**Hand-over after the customer visit: steerable drive wheel for guided vehicles**

The customer builds automated stackers and tow tractors. He wants one bolt-on unit that drives and steers the vehicle, about 300 a year. It is a mid-priced product: cost counts, but a vehicle standing still costs him more.

**Ratings**
- 48 V battery, 800 W traction, 200 W steering, 250 mm wheel.
- 800 kg on the wheel, and 2,400 N sideways at the floor in corners.
- At least 1.0 m/s; 550 N steady pull, 1,100 N for starting.
- Full power for up to 45 minutes, then a rest to cool.

**Steering**
- At least 110° each way and 75°/s, also standing still under full load.
- The vehicle must know the wheel's angle at switch-on, without a search run.

**Safety**
- When power is cut, the wheel must hold 1,800 N at the floor.

**Fit**
- It hangs under a flat steel deck with eight holes for M8 screws on a 220 mm circle.
- Deck underside no more than 340 mm above the floor.
- Nothing may stand above that face except the leads, which rise through the middle of the bolt circle. The drives and controller are in the vehicle.
- Turning, the unit must stay within 240 mm of the steering axis.
- No more than 60 kg.

**Surroundings and service**
- Indoor floors with dust and some grit.
- Traction motor and holding device must be replaceable with the unit still on the vehicle.

**Our means**
We are a drive-equipment maker with our own machine shop and assembly. Within reach are sheet-metal and welding firms, foundries and forges, plastics and rubber moulders, printing services, gear cutters, heat treaters, grinders, platers and painters, electronics assemblers, and the usual trade in standard parts.

# The design

## What the floor asks of the unit

I measure x along the axle from the middle of the tread, positive toward the traction motor.

- **Wheel load:** 800 kg is 7,850 N, upward at x = 0.
- **Corner:** 2,400 N at the floor adds 2,400 × 0.125 = 300 Nm at the axle.
- **Pull:** 550 N needs 69 Nm at the wheel; 1,100 N needs 138 Nm, both before the tread's rolling resistance.
- **Holding:** 1,800 N needs 225 Nm.
- **Turning on the spot:** the tread's flat is about 65 mm wide. As a line contact with friction 0.7, it resists with 0.7 × 7,850 × 0.065 / 4 = 89 Nm.

## Fitting everything inside 340 mm height and 240 mm radius

| Choice | Taken | Alternative | Why it loses |
|---|---|---|---|
| Traction motor | on the axle | upright above the wheel | 250 + 116 mm of motor = 366 mm, over 340 |
| Reducer | inside the wheel | between wheel and motor | 64 mm long; the speed encoder's end moves from x = 200 to about 260 |
| Support | one leg, opposite the motor | a leg on each side | the second leg pushes the motor outward by its own thickness, and needs a second seat bored in line |
| Steering gear | teeth outside the slewing ring | teeth inside it | a 72 mm pinion would take more than half the width of the 122 mm bore that the leads need |
| Brake | on the motor-speed shaft | on the wheel | 225 Nm there, against under 7 Nm on the shaft |

The deck comes out 303 mm above the floor. The hoods over the pinions end 2.5 mm below it.

## A reducer with a fixed member running through it

A 3,000 rpm, 2.6 Nm motor at 90% efficiency needs at least 30:1 for the 69 Nm. The speed allows at most 39:1. I aim for 34:1.

The bracket stands on one side and the motor on the other, so something fixed must cross the wheel. Stage one has a fixed ring: 17/34/85 teeth, module 1, ratio 6. Stage two has a fixed carrier and its ring in the hub: 17/40/97 teeth, module 1.5, ratio 5.71. Its carrier is the spindle itself, and supports the motor. Together they give 34.2:1, 80 Nm rated and 160 Nm peak.

An 8 Nm spring-applied brake sits on the sun shaft, which runs through the hollow second sun. It holds 8 × 34.2 = 274 Nm. That puts 274 / 0.07275 / 3 = 1,255 N on each second planet's mesh, 16 mm wide. The brake hub's 4 mm key sees 8 / 0.006 / (14 × 1.5) = 63 MPa.

## Carrying 800 kg from one side

The spindle's shoulder meets the leg at x = −55. The moment there is 7,850 × 0.055 + 300 = 730 Nm. On the 45 mm stub with its 16 mm bore that is 83 MPa. Five M6 screws pull the stub home with about 80 kN, which adds 58 MPa of tension and keeps the shoulder shut to about 950 Nm. The key lies at the side, where vertical bending is least.

The wheel runs on a 6012 and a 6822. In the worst corner the 6822 carries (7,850 × 32 + 300,000) / 56.2 = 9.8 kN.

At the bracket's bore, about 1,000 Nm heads for the ring screws through two arms, together 64 mm wide net of screw holes. If all of it crosses there, a 14 mm flange sees 480 MPa, beyond ductile iron's yield. At 26 mm it sees 140 MPa. The flange is therefore 14 mm, deepened to 26 at the leg.

## Steering under full load

A 0.64 Nm, 3,000 rpm servo at 86% needs at least 162:1 for 89 Nm, and at most 240:1 for 75°/s. A bought 50:1 gearbox and an open 22:88 mesh make 200:1, with 110 Nm rated, 220 Nm peak and 90°/s.

At the peak the pinion takes 55 Nm of the gearbox's 60. Without losses it would be 64, so the steering drive's current limit must keep it under 60. The tooth load of 220 / 0.132 / cos 20° = 1.77 kN stays under the shaft's 2.5 kN. A spacer lowers the gearbox 14.5 mm, so that its full shaft takes a 28 mm key.

The slewing bearing has forty 10 mm balls on a 178 mm circle. The side load makes 2,400 × 0.2905 = 697 Nm there. The worst ball takes 7,850/40 + 4 × 697/(0.178 × 40) = 590 N axially.

A second pinion drives an absolute encoder. It makes three turns over the full 270°, so the encoder must be multi-turn. Inductive switches act at 126° each way, and a steel sector meets a pin at 135°.

Left bare, both open meshes could crush a fitter's fingers, since 25 mm lies open between plate and deck. A hood therefore stands on the plate round each pinion and ends 1.5 mm from the ring's teeth. Its lid covers the pinion where the deck doesn't.

## Pieces at 300 a year

| Pieces | Material | Process | What it asks of the shape |
|---|---|---|---|
| Slewing rings | 42CrMo4 | turned from rolled rings, drilled, hardened, ground; outer hobbed | hob run-out |
| Pinions | C45 | turned, broached, hobbed, hardened | boss below the tooth roots |
| Bracket, hub | ductile iron | sand cast, machined | draft, radii and machining stock |
| Plate | S355 | laser cut, milled | flat outline |
| Spindle | 42CrMo4 | turned, milled, ground | pin seats open to the motor side |
| Ring gears | 42CrMo4 | turned, broached, hardened | clear path for the broach |
| Planets, suns | 16MnCr5 | turned, hobbed, case hardened, ground | bores and journals that can be ground |
| First carrier; carrier plate | 42CrMo4; C45 | turned, pin holes in one set-up | flat discs |
| Hub cover, brake flange | C45 | turned, drilled | fits in one chucking on the cover |
| Tread | rubber | cured on the primed hub | mould closes on the hub's faces |
| Motor housing, shields, brake cover | 6061-T6 | turned, drilled | round sections |
| Cable guard | PA12 | nylon powder printing | no tool for its ports |
| Pinion hoods | PA12 | nylon powder printing | even walls of 3 mm; one shape for both pinions |

The steering motor, the traction motor's stator and rotor, the gearbox, brake, encoders, switches, the other bearings and the seals are bought. The stator is shrunk in with 0.09 mm. At 80 K warmer the aluminium gains 86 × 11×10⁻⁶ × 80 = 0.076 mm on it. The 0.014 mm left is less than the two diameters' usual tolerances, so the fit has to be reworked with them before release.

## Leads that turn with the wheel

Twelve leads pass a clamp under the plate and two ducts in the bracket's top face. The brake's cable climbs the outside of the leg to its own duct. In the bore they lie in a loose turn inside a guard, whose floor keeps them off the tread.

## Building it and getting back in

The reducer is built up on the spindle, then the wheel goes on, with a selected shim for end play. The finished motor follows. The spindle is pressed into the bracket and the brake fitted. Plate, slewing bearing, gearmotor, encoders and pinion hoods come last. Four M4 × 100 screws, reached from the motor's outer end, release the whole motor. Three M5 release the brake.

## Verdicts

- **Supply, powers, wheel size:** met: 48 V, 2.6 Nm × 314 rad/s = 817 W, 0.64 × 314 = 201 W, 250 mm.
- **800 kg and 2,400 N:** to be tested on a loaded unit. The stub, right wheel bearing, bracket flange and slewing balls are worked out above; the rest of the load path, such as the tread, hub, planet cage and ring screws, is not, nor is fatigue at the notches of stub and flange. These sums must be done before release.
- **Speed:** met, 1.15 m/s at rated motor speed, against 1.0.
- **Pull:** not shown. The rim gets 640 N steady and 1,280 N peak, but the loaded tread's rolling resistance comes off that; at 2% of 7,850 N, usual for solid rubber, 483 N steady is left. It has to be worked out for the chosen rubber, and the ratio raised if need be.
- **45 minutes at full power:** to be tested. Traction loses 960 − 734 = 226 W, which the unit's mass must absorb.
- **Steering range and speed:** met when rolling, 126° against 110° and 90°/s against 75. Turning on the spot under load is to be tested, since a soft tread has more than line contact; its real patch has to be worked out first, against the 110 Nm.
- **Angle at switch-on:** met, by the multi-turn encoder.
- **Holding:** met by calculation, 274 / 0.125 = 2,190 N.
- **Height:** met, 303 mm. **Bolt circle and clear deck:** met, eight M8 threads on 220 mm, and only the leads, with their cable tie, pass the ring's face.
- **Swept radius:** met, about 213 mm at the speed encoder's lead.
- **Mass:** estimated at 48 kg, perhaps up to 53; to be weighed against 60.
- **Motor and brake changed in place:** not met yet. Both come off under the deck, but their leads have no connectors on the outside, so they must be drawn out through the bore and new ones threaded in. Before release these leads need plug connectors below the plate; their room within the 240 mm has to be worked out.
- **Dust:** sealed bearings and reducer, but open steering teeth; wear to be tested. The hoods keep a fitter's fingers out of both meshes.
- **Cost:** not costed.

These weak spots stay open; the customer has yet to be asked about the first two:
- A new tread means taking off the bracket and opening the reducer.
- Where the deck covers the pinions, the unit must come down before the steering gearmotor can be changed.
- The guard clears the tread by only 2.8 mm, so grit stuck in the tread can strike it. Plate and guard must sit higher; the height limit leaves 37 mm.
- The steering motor ends 42.5 mm above the floor, and the loose thermistor wires hang low too. The wires must be tied up, and the customer asked what floor clearance he needs.

One I can't accept: steering has no brake, so if power is cut on the move, only friction holds the wheel's direction, and the vehicle can swerve. Before release it needs a spring-applied brake, whose place has to be worked out, since under the steering motor it would take floor clearance. The model still lacks this brake and the plug connectors.

design.py (build123d, millimetres) builds the pieces and their assembly, and ends with product, the parts list, where each made piece names the folder of its shop programs. Its other words: bodies: what moves as one, the first standing still; joins: how the copies of a body hold; joints: a tree, each at 0 in the pose drawn; stops: copies that meet at the end of a range; couples: gears, screws, belts and cables; cables: drawn only; order: each copy with the way it comes from, and how far; show: about six seconds of the product at work; stands: false if it is held, hung or bolted down; mounted: what a wall, door or bench holds; part_of: the larger machine; carries: the load of its use; yearly: how many are made in a year; spec: the ratings, loads, sizes and flows of such a product; drives: what moves each axis; tools: tool points with their payload; unit: two parts of one bought reducer or screw. Part 1 of 3:

FILE: design.py
"""Steerable drive wheel for guided vehicles: 48 V, 800 W traction, 200 W steering, wheel 250 mm."""
import math
from collections import namedtuple

from build123d import *


# A turned section is a list of (diameter, z) or (diameter, z, edge): a chamfer if edge is positive, a radius if negative.
# Pieces on the axle have their z along it, from the middle of the tread toward the motor; angle 0 points to the floor.

# ---------------------------------------------------------------- fits and holes
SLIP = 0.04  # play of a spigot, off the shaft
TIGHT = 0.03  # interference of a press fit
SNUG = 0.015  # interference of a small bearing's outer ring
K5 = 0.008  # interference of an inner ring that turns
EASY = 0.015  # play of a bearing ring that stands still under its load
GLUE_GAP = 0.04  # play of a bonded seat
SHRINK = 0.09  # interference of the stator: its aluminium housing still grips when both are 80 K warmer
END_PLAY = 0.2  # of the wheel, and of what is only trapped
FLOAT = 0.1  # end play of a gear, each side
LEAD_IN = 0.3  # chamfer at the mouth of a reamed hole
EDGE_BREAK, MOUTH_BREAK = 0.5, 0.3  # chamfers where a hand reaches: on outlines, and at the mouths of holes
POINT = 140  # drill point
PITCH = {3: 0.5, 4: 0.7, 5: 0.8, 6: 1.0, 8: 1.25}
CLEARANCE = {3: 3.4, 4: 4.5, 5: 5.5, 6: 6.6, 8: 9.0}
COUNTERBORE = {4: 8.0, 5: 9.5, 6: 11.0, 8: 14.5}
CAP_HEAD = {3: (5.5, 2.5), 4: (7, 3), 5: (8.5, 4), 6: (10, 5), 8: (13, 6)}  # ISO 4762: head, key
SUNK_HEAD = {4: (8.96, 2.5), 5: (11.2, 3), 6: (13.44, 4)}  # ISO 10642: head, key

# way: -1 for a hole that goes down from z, +1 for one that goes up; head: depth of a counterbore; edge: chamfer at the mouth
Holes = namedtuple("Holes", "kind d at z way depth through head pitch edge", defaults=(False, 0, None, 0))
Gear = namedtuple("Gear", "module teeth backlash")


def polar(radius, angle):
    return radius * math.cos(math.radians(angle)), radius * math.sin(math.radians(angle))


def bolt_circle(diameter, count, start=0, centre=(0, 0)):
    spots = [polar(diameter / 2, start + 360 * k / count) for k in range(count)]
    return [(centre[0] + x, centre[1] + y) for x, y in spots]


def tip_d(gear):
    return gear.module * (gear.teeth + 2)


def centres(a, b):
    return a.module * (a.teeth + b.teeth) / 2


def core_d(holes):
    return round(holes.d - (holes.pitch or PITCH[holes.d]) + 0.01, 1)


def core_depth(holes):
    """How deep the drill goes under a blind thread or reamed hole."""
    return holes.depth + (3 * (holes.pitch or PITCH[holes.d]) if holes.kind == "tapped" else 1)


# ---------------------------------------------------------------- main sizes
WHEEL_D, WHEEL_W = 250, 80
AXLE_Z = WHEEL_D / 2
PLATE_Z, PLATE_T = 268, 10
PLATE_TOP = PLATE_Z + PLATE_T
RING_H, RING_LIFT = 22, 3  # the outer ring stands 3 higher than the inner
RING_TURN = -2.5  # the vehicle's bolt pattern against the axle
STEER_LIMIT, STEER_STOP = 126, 135  # at the switches, at the stop
WHEEL_TURN = -48

RING_GEAR, PINION = Gear(3, 88, 0.1), Gear(3, 22, 0.1)
MOTOR_RPM = 3000
GEARBOX_RATIO = 50  # with the open mesh 200:1
SUN_1, PLANET_1, RING_1 = Gear(1, 17, 0.06), Gear(1, 34, 0.06), Gear(1, 85, 0.06)  # ring fixed
SUN_2, PLANET_2, RING_2 = Gear(1.5, 17, 0.08), Gear(1.5, 40, 0.08), Gear(1.5, 97, 0.08)  # carrier fixed
FIRST_RATIO = 1 + RING_1.teeth / SUN_1.teeth
DRIVE_RATIO = FIRST_RATIO * RING_2.teeth / SUN_2.teeth  # 34.2:1
PLANET_ANGLES = (0, 120, 240)

# ---------------------------------------------------------------- slewing bearing
BORE_D = 122
BALL_D, BALL_PCD, BALLS = 10, 178, 40
BALL_SPACER_T, BALL_STEP = 3.8, 8.98  # degrees from ball to ball, a little more at the plug; 7 mm of slack in all
BALL_Z = 12.5  # above the plate
RACE_R, RACE_PLAY = 5.3, 0.02  # gothic arch for four-point contact
INNER_D, OUTER_BORE, SEAL_SEAT_D = 175, 181, 169
SEAL_H, SEAL_LOW, SEAL_HIGH = 2, 5.5, 19.5  # the shoulders of the two seals
TEETH_W, MOUNT_FACE_D = 20, 252
TOOTH_BREAK = 0.3  # the teeth's upper ends are chamfered so, and drawn square
MOUNT_PCD, RING_PCD = 220, 146  # vehicle interface: 8 x M8 on 220
RING_SCREWS = bolt_circle(RING_PCD, 8)
RING_DOWELS, RING_DOWEL_SEAT = bolt_circle(RING_PCD, 2, 67.5), 9
RING_HEAD = 8.5
PLUG_D, PLUG_ANGLE, PLUG_BACK = 11, -22.5, 62
PLUG_GROOVE_R = 5.1  # relieved, so that the plug bears no ball
PLUG_PIN_D, PLUG_PIN_R, PLUG_PIN_L = 5, 73, 20
NIPPLE_ANGLE, GREASE_WAY_D = 22.5, 3
NIPPLE_HOLE = [Holes("tapped", 6, [(0, 0)], 0, 1, 8)]

SECTOR_W, SECTOR_T = 16, 5
STOP_PIN_D, STOP_PIN_H, STOP_SHANK_D, STOP_SHANK_L = 14, 5, 10, 7  # the outer ring keeps it from rising
SECTOR_HALF = 180 - STEER_STOP - math.degrees(math.asin(STOP_PIN_D / MOUNT_PCD))
SECTOR_SCREWS = [polar(MOUNT_PCD / 2, -90 + a) for a in (-28, -10, 10, 28)]
SWITCH_SPREAD = 180 - STEER_LIMIT - SECTOR_HALF
SWITCHES = [polar(MOUNT_PCD / 2, 90 + side * SWITCH_SPREAD) for side in (-1, 1)]
STOP_PIN = polar(MOUNT_PCD / 2, 90)
HEADED_PIN = [(0, -STOP_SHANK_L), (STOP_SHANK_D + TIGHT, -STOP_SHANK_L, 0.5), (STOP_SHANK_D + TIGHT, 0), (STOP_PIN_D, 0),
              (STOP_PIN_D, STOP_PIN_H, 0.3), (0, STOP_PIN_H)]

OUTER_RING = [(OUTER_BORE, 0, 0.5), (tip_d(RING_GEAR), 0), (tip_d(RING_GEAR), TEETH_W), (MOUNT_FACE_D, TEETH_W),
              (MOUNT_FACE_D, RING_H, 0.5), (OUTER_BORE, RING_H, 0.5)]
OUTER_RING_HOLES = [Holes("tapped", 8, bolt_circle(MOUNT_PCD, 8), RING_H, -1, 14, edge=MOUTH_BREAK),
                    Holes("tapped", 5, SECTOR_SCREWS, 0, 1, 9)]
INNER_RING = [(BORE_D, 0, 0.5), (SEAL_SEAT_D, 0, 0.3), (SEAL_SEAT_D, SEAL_LOW, -0.5), (INNER_D, SEAL_LOW), (INNER_D, SEAL_HIGH),
              (SEAL_SEAT_D, SEAL_HIGH, -0.5), (SEAL_SEAT_D, RING_H, 0.3), (BORE_D, RING_H, 0.5)]
INNER_RING_HOLES = [Holes("counterbored", 8, RING_SCREWS, RING_H, -1, RING_H, True, RING_HEAD, edge=MOUTH_BREAK),
                    Holes("reamed", PLUG_PIN_D, [polar(PLUG_PIN_R, PLUG_ANGLE)], RING_H, -1, RING_H, True),
                    Holes("reamed", 8 + SLIP, RING_DOWELS, 0, 1, RING_DOWEL_SEAT + 0.5)]
PLUG_FRONT = 87
LOADING_PLUG = [(0, PLUG_BACK), (PLUG_D - SLIP, PLUG_BACK, 0.5), (PLUG_D - SLIP, PLUG_FRONT), (0, PLUG_FRONT)]
SECTOR_HOLES = [Holes("countersunk", 5, SECTOR_SCREWS, 0, 1, SECTOR_T, True)]

# ---------------------------------------------------------------- plate, pinions, angle encoder
PLATE_R, LOBE_R, LOBE = 150, 40, (114, 127)
PINION_ANGLE = 49
PINIONS = [polar(centres(RING_GEAR, PINION), side * PINION_ANGLE) for side in (1, -1)]  # steering, measuring
HOOD_SCREW_R, HOOD_SCREW_ANGLE = 157, 17  # from the steering axis, on each side of a pinion
HOOD_SCREWS = [polar(HOOD_SCREW_R, side * PINION_ANGLE + a) for side in (1, -1) for a in (-HOOD_SCREW_ANGLE, HOOD_SCREW_ANGLE)]
PAD_D, PAD_PCD, PAD_SPIGOT_D, PAD_SPIGOT_H, PAD_THREAD = 80, 70, 60, 3, 10  # output face of a size-80 planetary gearbox
PAD_SCREWS = [spot for centre in PINIONS for spot in bolt_circle(PAD_PCD, 4, 0, centre)]
PAD_HOLE_D, PAD_RECESS, PAD_HEAD = 36, PAD_SPIGOT_H + END_PLAY, 6.2
TRACK_W, TRACK_DEPTH = 19, 3  # groove for the stop sector
GUARD_BORE, GUARD_COLLAR_D, GUARD_COLLAR_H, GUARD_H, GUARD_PLAY = 116, 128, 2, 25, 0.4
GUARD_FLOOR = 3  # it keeps the leads' slack off the tread
GUARD_DRAIN, GUARD_DRAIN_R = (-27, 90), 72  # the far side, where no lead lies, stays open to the floor
GUARD_EAR, GUARD_EAR_D = polar(67, 202.5), 10  # it keeps the ports in line with the bracket's ducts
GUARD_RECESS = GUARD_COLLAR_H + END_PLAY
GUARD_Z = PLATE_TOP - END_PLAY - GUARD_H
CLAMP_X, CLAMP_SCREW_Y, CLAMP_L, CLAMP_W = 100, 49, 110, 12
CLAMP_DROP, CLAMP_BAR_H, CLAMP_PINCH = 6, 13, 0.2
CLAMP_SCREWS = [(0, side * CLAMP_SCREW_Y) for side in (-1, 1)]
CLAMP_WAYS = {"angle": (-40.5, 4.5), "speed": (-34.5, 5), "bond": (-28.2, 5), "hall": (-22, 5), "thermistor": (-16.6, 3.5),
              "steer feedback": (-11.2, 5), "U": (11, 4.2), "V": (16.4, 4.2), "W": (21.8, 4.2), "steer power": (29.2, 8),
              "left limit": (36.2, 3), "right limit": (40.6, 3)}  # y and diameter of each cable
CLIP_BORE, CLIP_D, CLIP_W, CLIP_T, CLIP_REACH = 6, 8, 10, 2, 9  # P-clips under the plate; reach: from screw to cable
LIMIT_CLIP_ANGLE = 45
LIMIT_CLIP, BRAKE_CLIP = polar(MOUNT_PCD / 2, LIMIT_CLIP_ANGLE), polar(MOUNT_PCD / 2, 190)
# The leads reach the bore above the guard's floor, through ducts in the bracket's top face that the plate closes
Duct = namedtuple("Duct", "side y width depth drop")  # side: +1 toward the motor; drop: of the leads under the plate
BRAKE_DUCT = Duct(-1, BRAKE_CLIP[1] - CLIP_REACH, 8, 8, CLIP_D / 2)
MOTOR_DUCTS = [Duct(1, side * 26, 36, 10.5, CLAMP_DROP) for side in (-1, 1)]
DUCTS = [*MOTOR_DUCTS, BRAKE_DUCT]
PLATE_HOLES = [Holes("counterbored", 6, PAD_SCREWS, PLATE_T, -1, PLATE_T, True, PAD_HEAD, edge=MOUTH_BREAK),
               Holes("drilled", CLEARANCE[8], RING_SCREWS, PLATE_T, -1, PLATE_T, True),
               Holes("reamed", 8 + SLIP, RING_DOWELS, PLATE_T, -1, PLATE_T, True),
               Holes("reamed", STOP_SHANK_D, [STOP_PIN], PLATE_T - TRACK_DEPTH, -1, PLATE_T - TRACK_DEPTH, True),
               Holes("tapped", 8, SWITCHES, PLATE_T - TRACK_DEPTH, -1, PLATE_T - TRACK_DEPTH, True, pitch=1),
               Holes("tapped", 5, [*[(CLAMP_X, y) for _, y in CLAMP_SCREWS], LIMIT_CLIP, BRAKE_CLIP], PLATE_T - TRACK_DEPTH, -1,
                     PLATE_T - TRACK_DEPTH, True),
               Holes("tapped", 5, HOOD_SCREWS, PLATE_T, -1, PLATE_T, True)]
GUARD = [(0, 0), (BORE_D - GUARD_PLAY, 0, 0.5), (BORE_D - GUARD_PLAY, GUARD_H - GUARD_COLLAR_H), (GUARD_COLLAR_D - GUARD_PLAY, GUARD_H - GUARD_COLLAR_H),
         (GUARD_COLLAR_D - GUARD_PLAY, GUARD_H), (GUARD_BORE, GUARD_H, -2), (GUARD_BORE, GUARD_FLOOR, -2), (0, GUARD_FLOOR)]

PINION_Z, PINION_HUB_D, PINION_HUB_H, PINION_W, PINION_BORE = 272, 32, 8, 16, 20
PINION_H = PINION_HUB_H + PINION_W
PINION_KEY, PINION_KEY_SEAT, PINION_KEYWAY = 6, 6.5, 12.8  # DIN 6885 key 6 x 6
ENCODER_KEY_L, ENCODER_KEY_Z = 18, 11  # above the hub's end
CAP_D, CAP_T, CAP_PILOT = 40, 3, 2
SHAFT_TOP = PINION_H - CAP_PILOT - 0.5  # above the hub's end
GEARBOX_SHAFT_L, PINION_KEY_L = 36, 28  # the key bears 50 MPa at the rated torque and 100 at the peak
SPACER_T = GEARBOX_SHAFT_L - SHAFT_TOP  # the gearbox hangs so much lower, and the steering pinion's hub is so much longer
PINION_KEY_Z = SHAFT_TOP - GEARBOX_SHAFT_L / 2
PINION_BLANK = [(PINION_BORE, -SPACER_T, 0.5), (PINION_HUB_D, -SPACER_T, 0.5), (PINION_HUB_D, PINION_HUB_H, -1), (tip_d(PINION), PINION_HUB_H),
                (tip_d(PINION), PINION_H), (PINION_BORE, PINION_H, 0.5)]
MEASURING_W, MEASURING_BOSS_D = 8, 56
MEASURING_BLANK = [(PINION_BORE, 0, 0.5), (PINION_HUB_D, 0, 0.5), (PINION_HUB_D, PINION_HUB_H, -1), (MEASURING_BOSS_D, PINION_HUB_H, 0.5),
                   (MEASURING_BOSS_D, PINION_H - MEASURING_W, -0.5), (tip_d(PINION), PINION_H - MEASURING_W), *PINION_BLANK[-2:]]
GEARBOX_SPACER = [(PAD_SPIGOT_D, 0, 0.5), (PAD_D, 0, 0.5), (PAD_D, SPACER_T, 0.5), (PAD_SPIGOT_D - SLIP, SPACER_T),
                  (PAD_SPIGOT_D - SLIP, SPACER_T + PAD_SPIGOT_H, 0.5), (PAD_HOLE_D, SPACER_T + PAD_SPIGOT_H, 0.5), (PAD_HOLE_D, PAD_RECESS),
                  (PAD_SPIGOT_D, PAD_RECESS)]
GEARBOX_SPACER_HOLES = [Holes("drilled", CLEARANCE[6], bolt_circle(PAD_PCD, 4), 0, 1, SPACER_T, True)]
CAP = [(CLEARANCE[6], -CAP_PILOT), (PINION_BORE - 0.1, -CAP_PILOT, 0.3), (PINION_BORE - 0.1, 0), (CAP_D, 0), (CAP_D, CAP_T, 0.3),
       (SUNK_HEAD[6][0], CAP_T), (CLEARANCE[6], CAP_T - (SUNK_HEAD[6][0] - CLEARANCE[6]) / 2)]
HOOD_GAP, HOOD_T, HOOD_EAR_W = 1.5, 3, 12  # the hoods keep fingers out of the meshes
HOOD_ROOM_D, HOOD_BORE = tip_d(PINION) + 2 * HOOD_GAP, CAP_D + 2 * HOOD_GAP
HOOD_D, HOOD_H = HOOD_ROOM_D + 2 * HOOD_T, PINION_Z + PINION_H + HOOD_GAP + HOOD_T - PLATE_TOP
MESH_HOOD = [(HOOD_ROOM_D, 0), (HOOD_D, 0), (HOOD_D, HOOD_H, 1), (HOOD_BORE, HOOD_H), (HOOD_BORE, HOOD_H - HOOD_T),
             (HOOD_ROOM_D, HOOD_H - HOOD_T)]

ENCODER_D, ENCODER_BORE, ENCODER_REACH = 40, 8, 25  # hollow-shaft encoders; how far their shafts go in
TETHER_H, TETHER_T, TETHER_PCD = 11, 0.5, 48
ENCODER_FLANGE_TOP, ENCODER_TOP, ENCODER_SET_Z = 19, 42, 7
OUTLET, OUTLET_L = polar(15, 165), 5  # the brass cable outlet of the angle encoder
TETHER_SCREWS = bolt_circle(TETHER_PCD, 2)
HOUSING_H, HOUSING_RECESS = 32, 4
HOUSING_SEAT = HOUSING_H + PAD_SPIGOT_H - 24  # two bearings 6004
ENCODER_HOUSING = [(62, 0, 0.5), (PAD_D, 0, 0.5), (PAD_D, HOUSING_H, 0.5), (PAD_SPIGOT_D - SLIP, HOUSING_H),
                   (PAD_SPIGOT_D - SLIP, HOUSING_H + PAD_SPIGOT_H, 0.5), (42, HOUSING_H + PAD_SPIGOT_H, 0.5),
                   (42, HOUSING_SEAT), (34, HOUSING_SEAT), (34, HOUSING_RECESS, 0.3), (62, HOUSING_RECESS)]
ENCODER_HOUSING_HOLES = [Holes("tapped", 6, bolt_circle(PAD_PCD, 4), HOUSING_H, -1, PAD_THREAD),
                         Holes("tapped", 3, TETHER_SCREWS, HOUSING_RECESS, 1, 7)]
HOUSING_Z = PLATE_Z - HOUSING_H
SHAFT_SEAT = HOUSING_Z + HOUSING_SEAT - PINION_Z
SHAFT_FOOT = HOUSING_Z + HOUSING_RECESS - ENCODER_REACH - PINION_Z
ENCODER_SHAFT = [(0, SHAFT_FOOT), (ENCODER_BORE - 0.02, SHAFT_FOOT, 0.5), (ENCODER_BORE - 0.02, SHAFT_SEAT - 4), (26, SHAFT_SEAT - 4, 0.5),
                 (26, SHAFT_SEAT), (PINION_BORE + K5, SHAFT_SEAT), (PINION_BORE + K5, -1), (PINION_BORE - SLIP, -0.5),
                 (PINION_BORE - SLIP, SHAFT_TOP, 0.5), (0, SHAFT_TOP)]
SHAFT_END_HOLE = [Holes("tapped", 6, [(0, 0)], SHAFT_TOP, -1, 13)]  # DIN 332 centre hole M6

# ---------------------------------------------------------------- steering gearmotor (bought), z from its output face
GEARBOX_L, GEARBOX_FLANGE_T, ADAPTOR_T, GEARBOX_CORNER_D = 104, 16, 12, 104
GEARBOX_Z, GEARBOX_SEAM = PLATE_Z - SPACER_T, -66
SERVO_W, SERVO_L, SERVO_FLANGE_T = 60, 95, 8  # 60 frame: spigot 50, 4 x M5 on 70, shaft 14
SERVO_Z = GEARBOX_Z - GEARBOX_L - ADAPTOR_T
SERVO_SCREWS = bolt_circle(70, 4)
SERVO_OUTLETS = (-24, -78)  # power and feedback, below the flange

# ---------------------------------------------------------------- bracket, z from its top face
FLANGE_D, FLANGE_T = 180, 14
LEG_OUT, LEG_IN, LEG_SEAT = -98, -50, -55
LEG_TOP_HALF, LEG_KNEE_HALF, LEG_KNEE_R, LEG_NOSE_R = 62, 58, 58, 34
AXLE_DROP = PLATE_Z - AXLE_Z
DRAFT, CAST_FILLET, FACE_STOCK = 1.2, 8, 2.5
FLANGE_TAB_HALF, CAST_BORE = LEG_TOP_HALF + CAST_FILLET + 1, BORE_D - 7
LEG_BREAK = 1  # chamfer round the leg's milled face: more than the cast skin strays
HAUNCH_H, HAUNCH_FROM, HAUNCH_TO = 12, -42, 30  # the flange is so much deeper at the leg, and runs out on each side of the bore
HAUNCH_Z = -FLANGE_T - HAUNCH_H
BRACKET_BORE_DEPTH, SEAT_FACE_D = FLANGE_T + HAUNCH_H + CAST_FILLET, 64
STUB_D, STUB_KEY, STUB_KEY_H, STUB_KEY_L = 45, 14, 9, 36  # DIN 6885 key 14 x 9
STUB_KEY_SEAT, STUB_KEYWAY, STUB_KEY_X, STUB_KEY_ANGLE = 17, 26.3, -75, 90  # at the side, where the wheel load does not bear
POCKET_W, POCKET_H, POCKET_DEPTH, POCKET_R = 40, 52, 24, 9
POCKETS = [(side * 27, -54) for side in (-1, 1)]
BRAKE_DOWEL_R = 38  # above the axle
BRACKET_HOLES = [Holes("tapped", 8, RING_SCREWS, 0, -1, 17), Holes("reamed", 8, RING_DOWELS, 0, -1, RING_DOWEL_SEAT)]
# on the leg's outer face, in the axle's frame
LEG_HOLES = [Holes("reamed", 5, [polar(BRAKE_DOWEL_R, 180)], LEG_OUT, 1, 7)]

# ---------------------------------------------------------------- reducer
PLANET_2_X, PLANET_2_W, PLANET_2_BORE, PIN_2_D, PIN_2_L, PIN_2_SEAT = -12, 16, 22, 16, 32, 7.5
WASHER_T = 1
CAGE_LEFT = PLANET_2_X - WASHER_T - FLOAT
CAGE_RIGHT = PLANET_2_X + PLANET_2_W + WASHER_T + FLOAT
CAGE_D, CAGE_BACK, POST_BORE, PLANET_ROOM_D = 140, -22, 72, 67
PINS_2 = [polar(centres(SUN_2, PLANET_2), a) for a in PLANET_ANGLES]
POST_SCREWS = [polar(62, a + 60 + side * 12) for a in PLANET_ANGLES for side in (-1, 1)]
POST_HEAD = 6.5
LEFT_BEARING_X, RIGHT_BEARING_X = -41, 16  # 6012 and 6822
JOURNAL_D, STUB_SEAT_D = 60 - EASY, STUB_D + SNUG
WHEEL_SHIM_T = CAGE_BACK - LEFT_BEARING_X - 18  # chosen from 0.5 to 1.5 in steps of 0.1, for an end play of 0.1 to 0.2
# Five M6 draw the stub home with 80 kN: its shoulder stays shut up to 950 Nm, against 730 Nm in a corner
STUB_END, STUB_SCREWS = -94.5, bolt_circle(33, 5, STUB_KEY_ANGLE + 180)
BRAKE_BEARING_END = STUB_END + 5  # 6801
SPINDLE = [(21, STUB_END, 0.3), (STUB_SEAT_D, STUB_END, 1), (STUB_SEAT_D, LEG_SEAT), (JOURNAL_D, LEG_SEAT, 1),
           (JOURNAL_D, CAGE_BACK), (CAGE_D, CAGE_BACK, 0.5),
           (CAGE_D, CAGE_RIGHT, 0.5), (POST_BORE, CAGE_RIGHT), (POST_BORE, CAGE_LEFT), (22, CAGE_LEFT, 0.3), (22, CAGE_LEFT - 5.5),
           (16, CAGE_LEFT - 5.5), (16, BRAKE_BEARING_END + 2), (19, BRAKE_BEARING_END + 2), (19, BRAKE_BEARING_END), (21, BRAKE_BEARING_END)]
SPINDLE_HOLES = [Holes("bored", PIN_2_D - TIGHT, PINS_2, CAGE_LEFT, -1, PIN_2_SEAT),
                 Holes("drilled", 6, PINS_2, CAGE_BACK, 1, CAGE_LEFT - CAGE_BACK, True),  # to drive the pins out
                 Holes("counterbored", 6, POST_SCREWS, CAGE_BACK, 1, CAGE_RIGHT - CAGE_BACK, True, POST_HEAD),
                 Holes("tapped", 6, STUB_SCREWS, STUB_END, 1, 15)]

CASE_D, CASE_PILOT_D, CASE_END = 110, 89, 42  # the first ring gear is the seat of the right wheel bearing
CASE_PCD, CASE_HEAD = 99, 5.5
CASE_SCREWS = bolt_circle(CASE_PCD, 6, 30)
CASE_DOWEL, SHIELD_DOWEL = [polar(CASE_PCD / 2, 180)], [polar(CASE_PCD / 2, 45)]
MOTOR_PCD, MOTOR_HEAD = 98, 24
MOTOR_SCREWS = bolt_circle(MOTOR_PCD, 4)  # from the rear face through the whole motor, which comes off as one
CARRIER_PLATE = [(32, CAGE_RIGHT, 0.5), (CAGE_D, CAGE_RIGHT, 0.5), (CAGE_D, RIGHT_BEARING_X - 1, 0.5), (115, RIGHT_BEARING_X - 1),
                 (115, RIGHT_BEARING_X), (CASE_PILOT_D - SLIP, RIGHT_BEARING_X), (CASE_PILOT_D - SLIP, RIGHT_BEARING_X + 2, 0.5),
                 (32, RIGHT_BEARING_X + 2, 0.5)]
CARRIER_PLATE_HOLES = [Holes("bored", PIN_2_D + SLIP, PINS_2, CAGE_RIGHT, 1, 7),
                       Holes("tapped", 6, POST_SCREWS, CAGE_RIGHT, 1, RIGHT_BEARING_X - 1 - CAGE_RIGHT, True),
                       Holes("counterbored", 5, CASE_SCREWS, CAGE_RIGHT, 1, RIGHT_BEARING_X - CAGE_RIGHT, True, CASE_HEAD),
                       Holes("reamed", 4 + SLIP, CASE_DOWEL, RIGHT_BEARING_X, -1, 6.5)]
RING_1_BORE = RING_1.module * (RING_1.teeth - 2)
FIRST_RING = [(CASE_PILOT_D, RIGHT_BEARING_X, 0.5), (CASE_D - EASY, RIGHT_BEARING_X, 0.8), (CASE_D - EASY, CASE_END, 0.5),
              (CASE_PILOT_D, CASE_END, 0.5), (CASE_PILOT_D, CASE_END - 3.5), (RING_1_BORE, CASE_END - 3.5), (RING_1_BORE, RIGHT_BEARING_X + 3),
              (CASE_PILOT_D, RIGHT_BEARING_X + 3)]
FIRST_RING_HOLES = [Holes("tapped", 5, CASE_SCREWS, RIGHT_BEARING_X, 1, 8.5), Holes("tapped", 4, MOTOR_SCREWS, CASE_END, -1, 9.5),
                    Holes("reamed", 4, SHIELD_DOWEL, CASE_END, -1, 6), Holes("reamed", 4, CASE_DOWEL, RIGHT_BEARING_X, 1, 6)]

CARRIER_X, CARRIER_T, CARRIER_D, SPLINE_D = 19, 7, 68, 27
CARRIER_FACE = CARRIER_X + CARRIER_T
PLANET_1_X, PLANET_1_W, PLANET_1_BORE = CARRIER_FACE + WASHER_T + FLOAT, 10, 12
PIN_1_D, PIN_1_SHANK_D, PIN_1_HEAD_D, PIN_1_HEAD_H = 8, 7, 13, 1.5
PIN_1_L = PLANET_1_W + 2 * (WASHER_T + FLOAT)
PINS_1 = [polar(centres(SUN_1, PLANET_1), a) for a in PLANET_ANGLES]
SPLINE_BORE, SPLINE_PLAY = 24, 0.04
CARRIER = [(SPLINE_BORE, CARRIER_X), (CARRIER_D, CARRIER_X, 0.5), (CARRIER_D, CARRIER_FACE, 0.5), (SPLINE_BORE, CARRIER_FACE)]
CARRIER_HOLES = [Holes("reamed", PIN_1_SHANK_D, PINS_1, CARRIER_FACE, -1, CARRIER_T, True)]
PLANET_PIN = [(0, -CARRIER_T), (PIN_1_SHANK_D + TIGHT, -CARRIER_T, 0.5), (PIN_1_SHANK_D + TIGHT, 0), (PIN_1_D, 0), (PIN_1_D, PIN_1_L),
              (PIN_1_HEAD_D, PIN_1_L), (PIN_1_HEAD_D, PIN_1_L + PIN_1_HEAD_H, 0.3), (0, PIN_1_L + PIN_1_HEAD_H)]
FIRST_PLANET = [(PLANET_1_BORE - TIGHT, 0, 0.3), (tip_d(PLANET_1), 0), (tip_d(PLANET_1), PLANET_1_W), (PLANET_1_BORE - TIGHT, PLANET_1_W, 0.3)]
SECOND_PLANET = [(PLANET_2_BORE - TIGHT, 0, 0.5), (tip_d(PLANET_2), 0), (tip_d(PLANET_2), PLANET_2_W), (PLANET_2_BORE - TIGHT, PLANET_2_W, 0.5)]
SUN_2_BORE = 14
SECOND_SUN = [(SUN_2_BORE, PLANET_2_X, 0.3), (tip_d(SUN_2), PLANET_2_X), (tip_d(SUN_2), CARRIER_X), (SPLINE_D + TIGHT, CARRIER_X),
              (SPLINE_D + TIGHT, CARRIER_FACE, 0.5), (SUN_2_BORE, CARRIER_FACE, 0.3)]

SUN_SHAFT_D, SUN_1_X, SUN_1_END, SUN_SHAFT_END = 12, CARRIER_FACE + FLOAT + 0.5, 38, 60
SUN_KEY, SUN_KEY_L, SUN_KEY_SEAT, SUN_KEYWAY = 4, 18, 3.5, 7.8  # DIN 6885 key 4 x 4 at each end: 41 MPa at the motor's peak, 63 under the brake
CLIP_GROOVE = (11.5, BRAKE_BEARING_END, BRAKE_BEARING_END + 1.1)  # DIN 471 12 x 1, the shoulder of the 6801
HUB_SPACER_L, BRAKE_HUB_L = 16, 20
BRAKE_HUB_X = STUB_END - HUB_SPACER_L  # 2.5 clear of the brake flange
BRAKE_KEY_X, SUN_KEY_X = BRAKE_HUB_X - BRAKE_HUB_L / 2, SUN_SHAFT_END - 1 - SUN_KEY_L / 2
SUN_SHAFT_START = BRAKE_HUB_X - BRAKE_HUB_L - FLOAT  # the end washer seats on the shaft, so that the circlip bears no screw load
SUN_SEAT_D = SUN_SHAFT_D - EASY
SUN_JOURNAL_D = SUN_SHAFT_D - 0.03  # f7, for the wrapped bush of ISO 3547 and the seal
SUN_BUSH_BORE = SUN_SHAFT_D + 0.02  # H9; sized with a plug once it is pressed in, so that the seat of the 6801 passes through
SUN_SHAFT = [(0, SUN_SHAFT_START), (SUN_SEAT_D, SUN_SHAFT_START, 0.4), (SUN_SEAT_D, STUB_END - 0.5), (SUN_SHAFT_D + K5, STUB_END),
             (SUN_SHAFT_D + K5, CLIP_GROOVE[1]), (SUN_JOURNAL_D, CLIP_GROOVE[2]),
             (SUN_JOURNAL_D, SUN_1_X), (tip_d(SUN_1), SUN_1_X), (tip_d(SUN_1), SUN_1_END),
             (SUN_SEAT_D, SUN_1_END), (SUN_SEAT_D, SUN_SHAFT_END, 0.4), (0, SUN_SHAFT_END)]
SUN_SHAFT_HOLES = [Holes("tapped", 4, [(0, 0)], SUN_SHAFT_START, 1, 10)]

# ---------------------------------------------------------------- wheel
HUB_D, HUB_BORE, SIDE = 214, 194, WHEEL_W / 2
CROWN_W, CROWN_R = 76, 6
RING_2_X, RING_2_END, HUB_NOSE = -13, 5, -49
HUB_PCD, HUB_HEAD, SCREW_SEAL_T = 172, 8.5, 1
HUB_SCREWS = bolt_circle(HUB_PCD, 6)
HUB_DOWEL = [polar(HUB_PCD / 2, 270)]
FILLER = polar(79, 30)
COVER_RECESS_D, COVER_SEAL_D = 160, 125
COVER_SEAT_D, COVER_STEP = 140 - TIGHT, RIGHT_BEARING_X + 16 + END_PLAY  # N7 in steel, which grows with the ring
COVER_GROOVE = (189.4, 24, 28)  # O-ring 189 x 3
TREAD = [(HUB_D, -SIDE), (WHEEL_D, -CROWN_W / 2, -CROWN_R), (WHEEL_D, CROWN_W / 2, -CROWN_R), (HUB_D, SIDE)]
NOSE_D, LEFT_SEAL_D, LEFT_SEAT_D, HUB_ROOM_D = 108, 80, 95 - TIGHT, 146
HUB_STEP = LEFT_BEARING_X + 18
HUB = [(LEFT_SEAL_D, HUB_NOSE, 0.5), (NOSE_D, HUB_NOSE, 1), (NOSE_D, -SIDE, -2), (HUB_D, -SIDE), (HUB_D, SIDE), (HUB_BORE, SIDE, 1),
       (HUB_BORE, RING_2_X), (HUB_ROOM_D, RING_2_X, 0.5), (HUB_ROOM_D, HUB_STEP), (LEFT_SEAT_D, HUB_STEP, 0.8), (LEFT_SEAT_D, LEFT_BEARING_X),
       (LEFT_SEAL_D, LEFT_BEARING_X)]
HUB_HOLES = [Holes("tapped", 8, HUB_SCREWS, RING_2_X, -1, 18), Holes("reamed", 8, HUB_DOWEL, RING_2_X, -1, 11)]
RING_2_BORE = RING_2.module * (RING_2.teeth - 2)
SECOND_RING = [(RING_2_BORE, RING_2_X), (HUB_BORE - SLIP, RING_2_X, 1), (HUB_BORE - SLIP, RING_2_END, 0.5), (RING_2_BORE, RING_2_END)]
SECOND_RING_HOLES = [Holes("drilled", CLEARANCE[8], HUB_SCREWS, RING_2_END, -1, RING_2_END - RING_2_X, True),
                     Holes("reamed", 8 + SLIP, HUB_DOWEL, RING_2_END, -1, RING_2_END - RING_2_X, True)]
HUB_COVER = [(COVER_RECESS_D, RING_2_END, 0.3), (HUB_BORE - 0.06, RING_2_END, 1), (HUB_BORE - 0.06, SIDE, 1), (COVER_SEAL_D, SIDE, 0.5),
             (COVER_SEAL_D, COVER_STEP), (COVER_SEAT_D, COVER_STEP), (COVER_SEAT_D, RIGHT_BEARING_X, 0.8), (COVER_RECESS_D, RIGHT_BEARING_X)]
HUB_COVER_HOLES = [Holes("counterbored", 8, HUB_SCREWS, SIDE, -1, SIDE - RING_2_END, True, HUB_HEAD + SCREW_SEAL_T),
                   Holes("tapped", 10, [FILLER], SIDE, -1, SIDE - RIGHT_BEARING_X - 2, pitch=1),
                   Holes("reamed", 8 + SLIP, HUB_DOWEL, RING_2_END, 1, 9)]

# ---------------------------------------------------------------- traction motor
SHIELD_D, MOTOR_D, MOTOR_X, MOTOR_JOINT, MOTOR_END = 112, 108, 56, 132, 158
STATOR_D, STATOR_BORE, STACK_X, STACK_L, WINDING_H = 86, 49, 70, 45, 9
FRONT_BEARING_X, REAR_BEARING_X, MOTOR_SEAL_X = 52, 146, 46.5  # 6004 and 6002
WAVE_H = 1.2  # the rear bearing floats on a wave washer
REAR_FLOOR = REAR_BEARING_X + 9 + WAVE_H
TIE_SCREWS, TIE_HEAD = bolt_circle(MOTOR_PCD, 4, 15), 4.5
BREATHER_X, BREATHER_ANGLE, GLAND_X, GLAND_ANGLE = 117, -45, 145, 150
PORT_FLAT, PORT_FLAT_D = 52.5, 23
GLAND_HOLE = [Holes("tapped", 16, [(0, 0)], 0, -1, 16, pitch=1.5)]
BREATHER_HOLE = [Holes("tapped", 12, [(0, 0)], 0, -1, 11, True, pitch=1.5)]
BOARD_ANGLE, BOARD_T, BOARD_SPACER = 85, 1.6, 10
BOARD_X = REAR_BEARING_X - BOARD_SPACER - BOARD_T
BOARD_NEAR, BOARD_FAR, BOARD_HALF, BOARD_CORNER = 11.5, 34.5, 21, 5
BOARD_SCREWS, BOARD_SOCKET_R = [(25, side * 15.5) for side in (-1, 1)], 29
HALL_R, HALL_STEP, MAGNET_X = 18, 30, 129  # 8 poles
# The timing is fixed by the pieces: a pin sets a stator slot in line with the first Hall latch, and the sensor magnet's flat lies in line with the rotor's key
STATOR_ANGLE, STATOR_PIN_D, STATOR_PIN_L, STATOR_PIN_X, STATOR_PIN_R = BOARD_ANGLE - HALL_STEP, 4, 12, 108, 41
STATOR_PIN_HOLE = STATOR_PIN_D - TIGHT  # open to the outside, so the press fit alone keeps the pin in
MAGNET_SEAT_D, MAGNET_FLAT = 20, 9
PLUG_ROOM_D, PLUG_ROOM = 16, 9  # a pocket behind the Hall plug, in which its five wires gather
BUSH_D = 8
BUSHES = {"hall": polar(BOARD_SOCKET_R, BOARD_ANGLE), "bond": polar(34, 28), "thermistor": polar(33, -45)}
FRONT_SHIELD = [(80, CASE_END - 3, 0.3), (CASE_PILOT_D - SLIP, CASE_END - 3, 0.5), (CASE_PILOT_D - SLIP, CASE_END), (SHIELD_D, CASE_END, 0.5),
                (SHIELD_D, MOTOR_X, 1), (STATOR_D - SLIP, MOTOR_X), (STATOR_D - SLIP, MOTOR_X + 3, 0.5), (50, MOTOR_X + 3),
                (50, FRONT_BEARING_X + 12, 0.5), (42 - SNUG, FRONT_BEARING_X + 12, 0.5), (42 - SNUG, FRONT_BEARING_X),
                (30, FRONT_BEARING_X, 0.3), (30, MOTOR_SEAL_X), (26, MOTOR_SEAL_X), (26, CASE_END, 0.3), (80, CASE_END)]
FRONT_SHIELD_HOLES = [Holes("drilled", CLEARANCE[4], MOTOR_SCREWS, CASE_END, 1, MOTOR_X - CASE_END, True),
                      Holes("counterbored", 4, TIE_SCREWS, CASE_END, 1, MOTOR_X - CASE_END, True, TIE_HEAD),
                      Holes("reamed", 4 + SLIP, SHIELD_DOWEL, CASE_END, 1, 6.5)]
MOTOR_HOUSING = [(STATOR_D, MOTOR_X, 0.5), (MOTOR_D, MOTOR_X, 0.3), (MOTOR_D, MOTOR_JOINT, 0.3), (STATOR_D, MOTOR_JOINT, 0.8), (STATOR_D, STACK_X),
                 (STATOR_D - 3, STACK_X), (STATOR_D - 3, MOTOR_X + 4), (STATOR_D, MOTOR_X + 4)]
MOTOR_HOUSING_HOLES = [Holes("tapped", 4, TIE_SCREWS, MOTOR_X, 1, 12), Holes("tapped", 4, TIE_SCREWS, MOTOR_JOINT, -1, 11),
                       *[Holes("drilled", CLEARANCE[4], MOTOR_SCREWS, z, way, (MOTOR_JOINT - MOTOR_X) / 2 + 1) for z, way in ((MOTOR_X, 1), (MOTOR_JOINT, -1))]]
REAR_SHIELD = [(80, MOTOR_JOINT - 3, 0.3), (STATOR_D - SLIP, MOTOR_JOINT - 3, 0.5), (STATOR_D - SLIP, MOTOR_JOINT), (MOTOR_D, MOTOR_JOINT, 0.3),
               (MOTOR_D, MOTOR_END, 1), (24, MOTOR_END, 0.3), (24, REAR_FLOOR), (32 + EASY, REAR_FLOOR),
               (32 + EASY, REAR_BEARING_X, 0.5), (80, REAR_BEARING_X)]
BOARD_POSTS = [polar(math.hypot(x, y), BOARD_ANGLE + math.degrees(math.atan2(y, x))) for x, y in BOARD_SCREWS]
REAR_SHIELD_HOLES = [Holes("counterbored", 4, TIE_SCREWS, MOTOR_END, -1, MOTOR_END - MOTOR_JOINT, True, TIE_HEAD, edge=MOUTH_BREAK),
                     Holes("counterbored", 4, MOTOR_SCREWS, MOTOR_END, -1, MOTOR_END - MOTOR_JOINT, True, MOTOR_HEAD, edge=MOUTH_BREAK),
                     Holes("tapped", 3, TETHER_SCREWS, MOTOR_END, -1, 7),
                     Holes("drilled", BUSH_D, list(BUSHES.values()), MOTOR_END, -1, MOTOR_END - REAR_BEARING_X, True, edge=MOUTH_BREAK),
                     Holes("tapped", 3, BOARD_POSTS, REAR_BEARING_X, 1, 6)]
ROTOR_NOSE, ROTOR_SEAT_D = 39, 24
KEYWAY_RELIEF = (16, SUN_SHAFT_END - 0.5, SUN_SHAFT_END + 2)  # chip room at the end of the blind keyway
FRONT_JOURNAL_D, REAR_JOURNAL_D, ROTOR_COLLAR_X = 20 + K5, 15 + K5, FRONT_BEARING_X + 12
ROTOR_SHAFT = [(0, ROTOR_NOSE), (FRONT_JOURNAL_D, ROTOR_NOSE, 0.5), (FRONT_JOURNAL_D, ROTOR_COLLAR_X), (26, ROTOR_COLLAR_X), (26, STACK_X),
               (ROTOR_SEAT_D, STACK_X), (ROTOR_SEAT_D, MAGNET_X, 0.5), (MAGNET_SEAT_D, MAGNET_X), (MAGNET_SEAT_D, REAR_BEARING_X, 0.5),
               (REAR_JOURNAL_D, REAR_BEARING_X), (REAR_JOURNAL_D, MOTOR_END - 1, 0.5), (ENCODER_BORE - 0.02, MOTOR_END - 1),
               (ENCODER_BORE - 0.02, MOTOR_END + ENCODER_REACH, 0.5), (0, MOTOR_END + ENCODER_REACH)]
ROTOR_SHAFT_HOLES = [Holes("reamed", SUN_SHAFT_D, [(0, 0)], ROTOR_NOSE, 1, KEYWAY_RELIEF[2] - ROTOR_NOSE)]
ROTOR_KEY, ROTOR_KEY_L, ROTOR_KEY_SEAT, ROTOR_KEY_X = 6, 28, 8.5, STACK_X + STACK_L / 2  # DIN 6885 key 6 x 6

# ---------------------------------------------------------------- brake: size 08 of the catalogues, 102 across, 3 x M5 on 90; its magnet is the left housing
BRAKE_X, BRAKE_D, BRAKE_BACK = -108, 102, -150
BRAKE_PLATE_T, BRAKE_DISC_T, ARMATURE_T, AIR_GAP = 4, 6, 6, 0.2
DISC_X = BRAKE_X - BRAKE_PLATE_T - BRAKE_DISC_T - AIR_GAP / 2  # released: the coil holds the armature against its springs
MAGNET_FACE = DISC_X - AIR_GAP / 2 - ARMATURE_T
COIL_BORE, COIL_D, COIL_POCKET = 46, 74, 15
BRAKE_SPLINE = Gear(1.5, 16, 0.1)
BRAKE_SCREWS, BRAKE_HEAD = bolt_circle(90, 3, -54), 6
BRAKE_SPRINGS, SPRING_POCKET = bolt_circle(88, 6, -24), 14
BRAKE_PORT_X, BRAKE_PORT_ANGLE, BRAKE_PORT_D, BRAKE_PORT_DEPTH, BRAKE_CABLE_D = -138, 201, 9, 4, 6  # the cable is potted in
BRAKE_FLANGE_D, DUST_RING_KNEE, DUST_RING_END, DUST_RING_END_D = 108, -116, -128, 105
LID_D, LID_END, LID_SCREWS, LID_THREAD = 68, -153, bolt_circle(54, 3, 10), 6  # it shuts the magnet's bore
LID_GROOVE = (36.5, 40.5, BRAKE_BACK - 1.2, BRAKE_BACK)  # face seal, O-ring 37 x 1.5
BRAKE_FLANGE = [(18, STUB_END - 0.4, 0.3), (STUB_D - SLIP, STUB_END - 0.4, 0.5), (STUB_D - SLIP, LEG_OUT), (BRAKE_FLANGE_D, LEG_OUT, 1),
                (BRAKE_FLANGE_D, BRAKE_X, 0.3), (18, BRAKE_X, 0.3)]
STUB_HEAD = 6.5
BRAKE_FLANGE_HOLES = [Holes("counterbored", 6, STUB_SCREWS, BRAKE_X, 1, STUB_END - BRAKE_X, True, STUB_HEAD),
                      Holes("tapped", 5, BRAKE_SCREWS, BRAKE_X, 1, LEG_OUT - BRAKE_X, True),
                      Holes("reamed", 5 + SLIP, LEG_HOLES[0].at, LEG_OUT, -1, 5.5)]
BRAKE_COVER = [(0, LID_END), (LID_D, LID_END, 0.3), (LID_D, BRAKE_BACK, 0.3), (0, BRAKE_BACK)]
BRAKE_COVER_HOLES = [Holes("countersunk", 4, LID_SCREWS, LID_END, 1, BRAKE_BACK - LID_END, True)]


# ================================================================ sketches and cutters
def half_section(section):
    with BuildSketch(Plane.XZ) as sketch:
        Polygon(*[(d / 2, z) for d, z, *_ in section], align=None)
        for d, z, edge in (point for point in section if len(point) == 3):
            corner = sketch.vertices().sort_by_distance((d / 2, z))[0]
            if edge > 0:
                chamfer(corner, edge)
            else:
                fillet(corner, -edge)
    return sketch.sketch


def ring_section(bore, outside, start, end, edge=0):
    corners = [(bore, start), (outside, start), (outside, end), (bore, end)]
    return half_section([(*corner, edge) if edge else corner for corner in corners])


def hole_cutter(holes):
    """One hole of a pattern, from z = 0 downward; a thread is plain, at its major diameter."""
    d, depth = holes.d, holes.depth
    if holes.kind == "counterbored":
        wall = [(COUNTERBORE[d], 0), (COUNTERBORE[d], -holes.head), (CLEARANCE[d], -holes.head), (CLEARANCE[d], -depth)]
    elif holes.kind == "countersunk":
        wall = [(SUNK_HEAD[d][0], 0), (CLEARANCE[d], (CLEARANCE[d] - SUNK_HEAD[d][0]) / 2), (CLEARANCE[d], -depth)]
    elif holes.kind in ("reamed", "bored"):
        wall = [(d + 2 * LEAD_IN, 0), (d, -LEAD_IN), (d, -depth)]
    else:
        wall = [(d, 0), (d, -depth)]
    if holes.edge:
        wall[:1] = [(wall[0][0] + 2 * holes.edge, 0), (wall[0][0], -holes.edge)]
    floor = -depth
    if holes.kind in ("tapped", "reamed") and not holes.through:
        core = core_d(holes) if holes.kind == "tapped" else round(d - 0.2, 1)
        wall += [(core, -depth), (core, -core_depth(holes))]
        floor = -core_depth(holes) - core / 2 / math.tan(math.radians(POINT / 2))
    with BuildPart() as cutter:
        revolve(half_section([(0, 0), *wall, (0, floor)]), Axis.Z)
    return cutter.part


def drill(patterns, frame=Location()):
    """Cuts hole patterns in the part that is being built."""
    for holes in patterns:
        cutter = hole_cutter(holes)
        with Locations(*[frame * Pos(x, y, holes.z) * Rot(0 if holes.way < 0 else 180, 0, 0) for x, y in holes.at]):
            add(cutter, mode=Mode.SUBTRACT)


def radial(angle, z, radius=0):
    """The plane square to a radius, its normal pointing outward and its x along the axis."""
    return Plane((*polar(radius, angle), z), x_dir=(0, 0, 1), z_dir=(*polar(1, angle), 0))


def flank(gear, internal=False):
    """(radius, half the tooth's angle) from root to tip. An internal gear's gap is such a tooth."""
    pitch_r = gear.module * gear.teeth / 2
    base_r = pitch_r * math.cos(math.radians(20))
    low, high = (pitch_r - 1.1 * gear.module, pitch_r + 1.25 * gear.module) if internal else (pitch_r - 1.25 * gear.module, pitch_r + 1.05 * gear.module)
    thickness = math.pi * gear.module / 2 + (gear.backlash if internal else -gear.backlash)
    involute = lambda r: math.sqrt(max((r / base_r) ** 2 - 1, 0)) - math.acos(min(base_r / r, 1))
    start = max(low, base_r)
    radii = [low] * (low < start) + [start + (high - start) * k / 4 for k in range(5)]
    return [(r, math.degrees(thickness / 2 / pitch_r + involute(pitch_r) - involute(r))) for r in radii]


def gear_outline(gear, internal=False):
    """Involute teeth of 20 degrees, the first on the x axis."""
    side, step = flank(gear, internal), 360 / gear.teeth
    root, curve = side[0], side[-5:]
    with BuildLine() as tooth:
        for hand in (-1, 1):
            Spline(*[polar(r, hand * a) for r, a in curve])
            if root != curve[0]:
                Line(polar(root[0], hand * root[1]), polar(curve[0][0], hand * curve[0][1]))
        Line(polar(curve[-1][0], -curve[-1][1]), polar(*curve[-1]))
        ThreePointArc(polar(*root), polar(root[0], step / 2), polar(root[0], step - root[1]))
    with BuildSketch() as sketch:
        make_face([edge.rotate(Axis.Z, k * step) for k in range(gear.teeth) for edge in tooth.edges()])
    return sketch.sketch


def tooth_gaps(gear, z):
    """What the hob takes from a blank."""
    with BuildSketch(Plane.XY.offset(z)) as sketch:
        Circle(tip_d(gear) / 2 + gear.module)
        add(gear_outline(gear), mode=Mode.SUBTRACT)
    return sketch.sketch


RACE_SHIFT = (RACE_R - BALL_D / 2 - RACE_PLAY) / math.sqrt(2)


def race_flank(side, steps=6):
    """(radius, height above the balls' centre) along one flank of a raceway, from its floor; side is 1 in the outer ring, -1 in the inner."""
    first = math.degrees(math.asin(RACE_SHIFT / RACE_R))
    spots = [polar(RACE_R, first + (80 - first) * k / steps) for k in range(steps + 1)]
    return [(BALL_PCD / 2 + side * (r - RACE_SHIFT), z - RACE_SHIFT) for r, z in spots]


def raceway(side, z):
    floor, middle, lip = race_flank(side, 2)
    with BuildSketch(Plane.XZ) as sketch:
        with BuildLine():
            for hand in (-1, 1):
                ThreePointArc(*[(r, z + hand * height) for r, height in (floor, middle, lip)])
            Line((lip[0], z - lip[1]), (lip[0], z + lip[1]))
        make_face()
    return sketch.sketch


def key_slot(plane, length, width):
    with BuildSketch(plane) as sketch:
        SlotOverall(length, width)
    return sketch.sketch


def hexagon(plane, across_flats):
    with BuildSketch(plane) as sketch:
        RegularPolygon(across_flats / 2, 6, major_radius=False)
    return sketch.sketch


def disc(plane, diameter):
    with BuildSketch(plane) as sketch:
        Circle(diameter / 2)
    return sketch.sketch

# ================================================================ slewing bearing
def make_outer_ring():
    with BuildPart() as ring:
        revolve(half_section(OUTER_RING), Axis.Z)
        revolve(raceway(1, BALL_Z - RING_LIFT), Axis.Z, mode=Mode.SUBTRACT)
        drill(OUTER_RING_HOLES)
        extrude(tooth_gaps(RING_GEAR, 0), TEETH_W, mode=Mode.SUBTRACT)
    return ring.part


def make_inner_ring():
    with BuildPart() as ring:
        revolve(half_section(INNER_RING), Axis.Z)
        revolve(raceway(-1, BALL_Z), Axis.Z, mode=Mode.SUBTRACT)
        drill(INNER_RING_HOLES)
        extrude(disc(radial(PLUG_ANGLE, BALL_Z), PLUG_D), BALL_PCD / 2, mode=Mode.SUBTRACT)
        drill(NIPPLE_HOLE, radial(NIPPLE_ANGLE, BALL_Z, BORE_D / 2 - 0.1).location)
        extrude(disc(radial(NIPPLE_ANGLE, BALL_Z), GREASE_WAY_D), BALL_PCD / 2, mode=Mode.SUBTRACT)
    return ring.part


def make_loading_plug():
    """Along z from the ring's axis, with the raceway along x."""
    with BuildPart() as plug:
        revolve(half_section(LOADING_PLUG), Axis.Z)
        Torus(BALL_PCD / 2, PLUG_GROOVE_R, rotation=(90, 0, 0), mode=Mode.SUBTRACT)
        extrude(disc(radial(90, PLUG_PIN_R), PLUG_PIN_D), PLUG_D, both=True, mode=Mode.SUBTRACT)
    return plug.part


def sector_outline():
    inner, outer = (MOUNT_PCD - SECTOR_W) / 2, (MOUNT_PCD + SECTOR_W) / 2
    with BuildSketch() as sketch:
        with BuildLine():
            arcs = [CenterArc((0, 0), r, -90 - SECTOR_HALF, 2 * SECTOR_HALF) for r in (inner, outer)]
            for end in (0, 1):
                Line(arcs[0] @ end, arcs[1] @ end)
        make_face()
        fillet(sketch.vertices(), 2)
    return sketch.sketch


def make_stop_sector():
    with BuildPart() as sector:
        extrude(sector_outline(), SECTOR_T, dir=(0, 0, 1))
        drill(SECTOR_HOLES)
    return sector.part


def make_stop_pin():
    with BuildPart() as pin:
        revolve(half_section(HEADED_PIN), Axis.Z)
    return pin.part


# ================================================================ plate and steering
def plate_outline():
    tangent = math.degrees(math.atan2(LOBE[1], LOBE[0]) + math.acos((PLATE_R - LOBE_R) / math.hypot(*LOBE)))
    with BuildSketch() as sketch:
        with BuildLine():
            back = CenterArc((0, 0), PLATE_R, tangent, 360 - 2 * tangent)
            far = CenterArc(LOBE, LOBE_R, 0, tangent)
            near = CenterArc((LOBE[0], -LOBE[1]), LOBE_R, -tangent, tangent)
            Line(far @ 1, back @ 0)
            Line(back @ 1, near @ 0)
            Line(near @ 1, far @ 0)
        make_face()
    return sketch.sketch


def make_plate():
    with BuildPart() as plate:
        extrude(plate_outline(), PLATE_T, dir=(0, 0, 1))
        chamfer(plate.edges().filter_by(Plane.XY), EDGE_BREAK)
        with Locations((0, 0, PLATE_T)):
            CounterBoreHole(BORE_D / 2, GUARD_COLLAR_D / 2, GUARD_RECESS)
        revolve(ring_section(MOUNT_PCD - TRACK_W, MOUNT_PCD + TRACK_W, PLATE_T - TRACK_DEPTH, PLATE_T), Axis.Z, mode=Mode.SUBTRACT)
        with Locations(*[Pos(x, y) * Rot(180, 0, 0) for x, y in PINIONS]):
            CounterBoreHole(PAD_HOLE_D / 2, PAD_SPIGOT_D / 2, PAD_RECESS)
        drill([Holes("drilled", GUARD_EAR_D, [GUARD_EAR], PLATE_T, -1, GUARD_RECESS)])
        drill(PLATE_HOLES)
    return plate.part


def make_cable_guard():
    with BuildPart() as guard:
        revolve(half_section(GUARD), Axis.Z)
        with Locations((*GUARD_EAR, GUARD_H)):
            Cylinder((GUARD_EAR_D - GUARD_PLAY) / 2, GUARD_COLLAR_H, align=(Align.CENTER, Align.CENTER, Align.MAX))
        with BuildSketch() as drain:
            Circle(GUARD_BORE / 2 - 2.5)
            with Locations(GUARD_DRAIN):
                Circle(GUARD_DRAIN_R, mode=Mode.INTERSECT)
            fillet([v for v in drain.vertices() if v.Y > 0], 4)
        extrude(amount=GUARD_FLOOR, mode=Mode.SUBTRACT)
        for duct in DUCTS:
            with BuildSketch(Plane.YZ):
                with Locations((duct.y, PLATE_Z - duct.drop - GUARD_Z)):
                    RectangleRounded(duct.width - 1, 2 * (duct.depth - duct.drop), 2)
            extrude(amount=duct.side * BORE_D, mode=Mode.SUBTRACT)
    return guard.part


def clamp_half(height):
    """Its face with the cable grooves lies on z = 0."""
    with BuildPart() as half:
        Box(CLAMP_W, CLAMP_L, height, align=(Align.CENTER, Align.CENTER, Align.MAX))
        for y, d in CLAMP_WAYS.values():
            with Locations((0, y)):
                Cylinder((d - CLAMP_PINCH) / 2, CLAMP_W, rotation=(0, 90, 0), mode=Mode.SUBTRACT)
        with Locations(*CLAMP_SCREWS):
            Hole(CLEARANCE[5] / 2)
    return half.part


def make_clamp_block():
    with BuildPart() as block:
        add(clamp_half(CLAMP_DROP))
        mirror(about=Plane.XZ, mode=Mode.REPLACE)
    return block.part


def make_clamp_bar():
    return clamp_half(CLAMP_BAR_H)


def keyed_pinion(blank, width):
    with BuildPart() as pinion:
        revolve(half_section(blank), Axis.Z)
        extrude(tooth_gaps(PINION, PINION_H - width), width, mode=Mode.SUBTRACT)
        Box(PINION_KEYWAY, PINION_KEY, 2 * PINION_H, align=(Align.MIN, Align.CENTER, Align.CENTER), mode=Mode.SUBTRACT)
    return pinion.part


def make_steering_pinion():
    return keyed_pinion(PINION_BLANK, PINION_W)


def make_measuring_pinion():
    return keyed_pinion(MEASURING_BLANK, MEASURING_W)


def make_pinion_cap():
    with BuildPart() as cap:
        revolve(half_section(CAP), Axis.Z)
    return cap.part
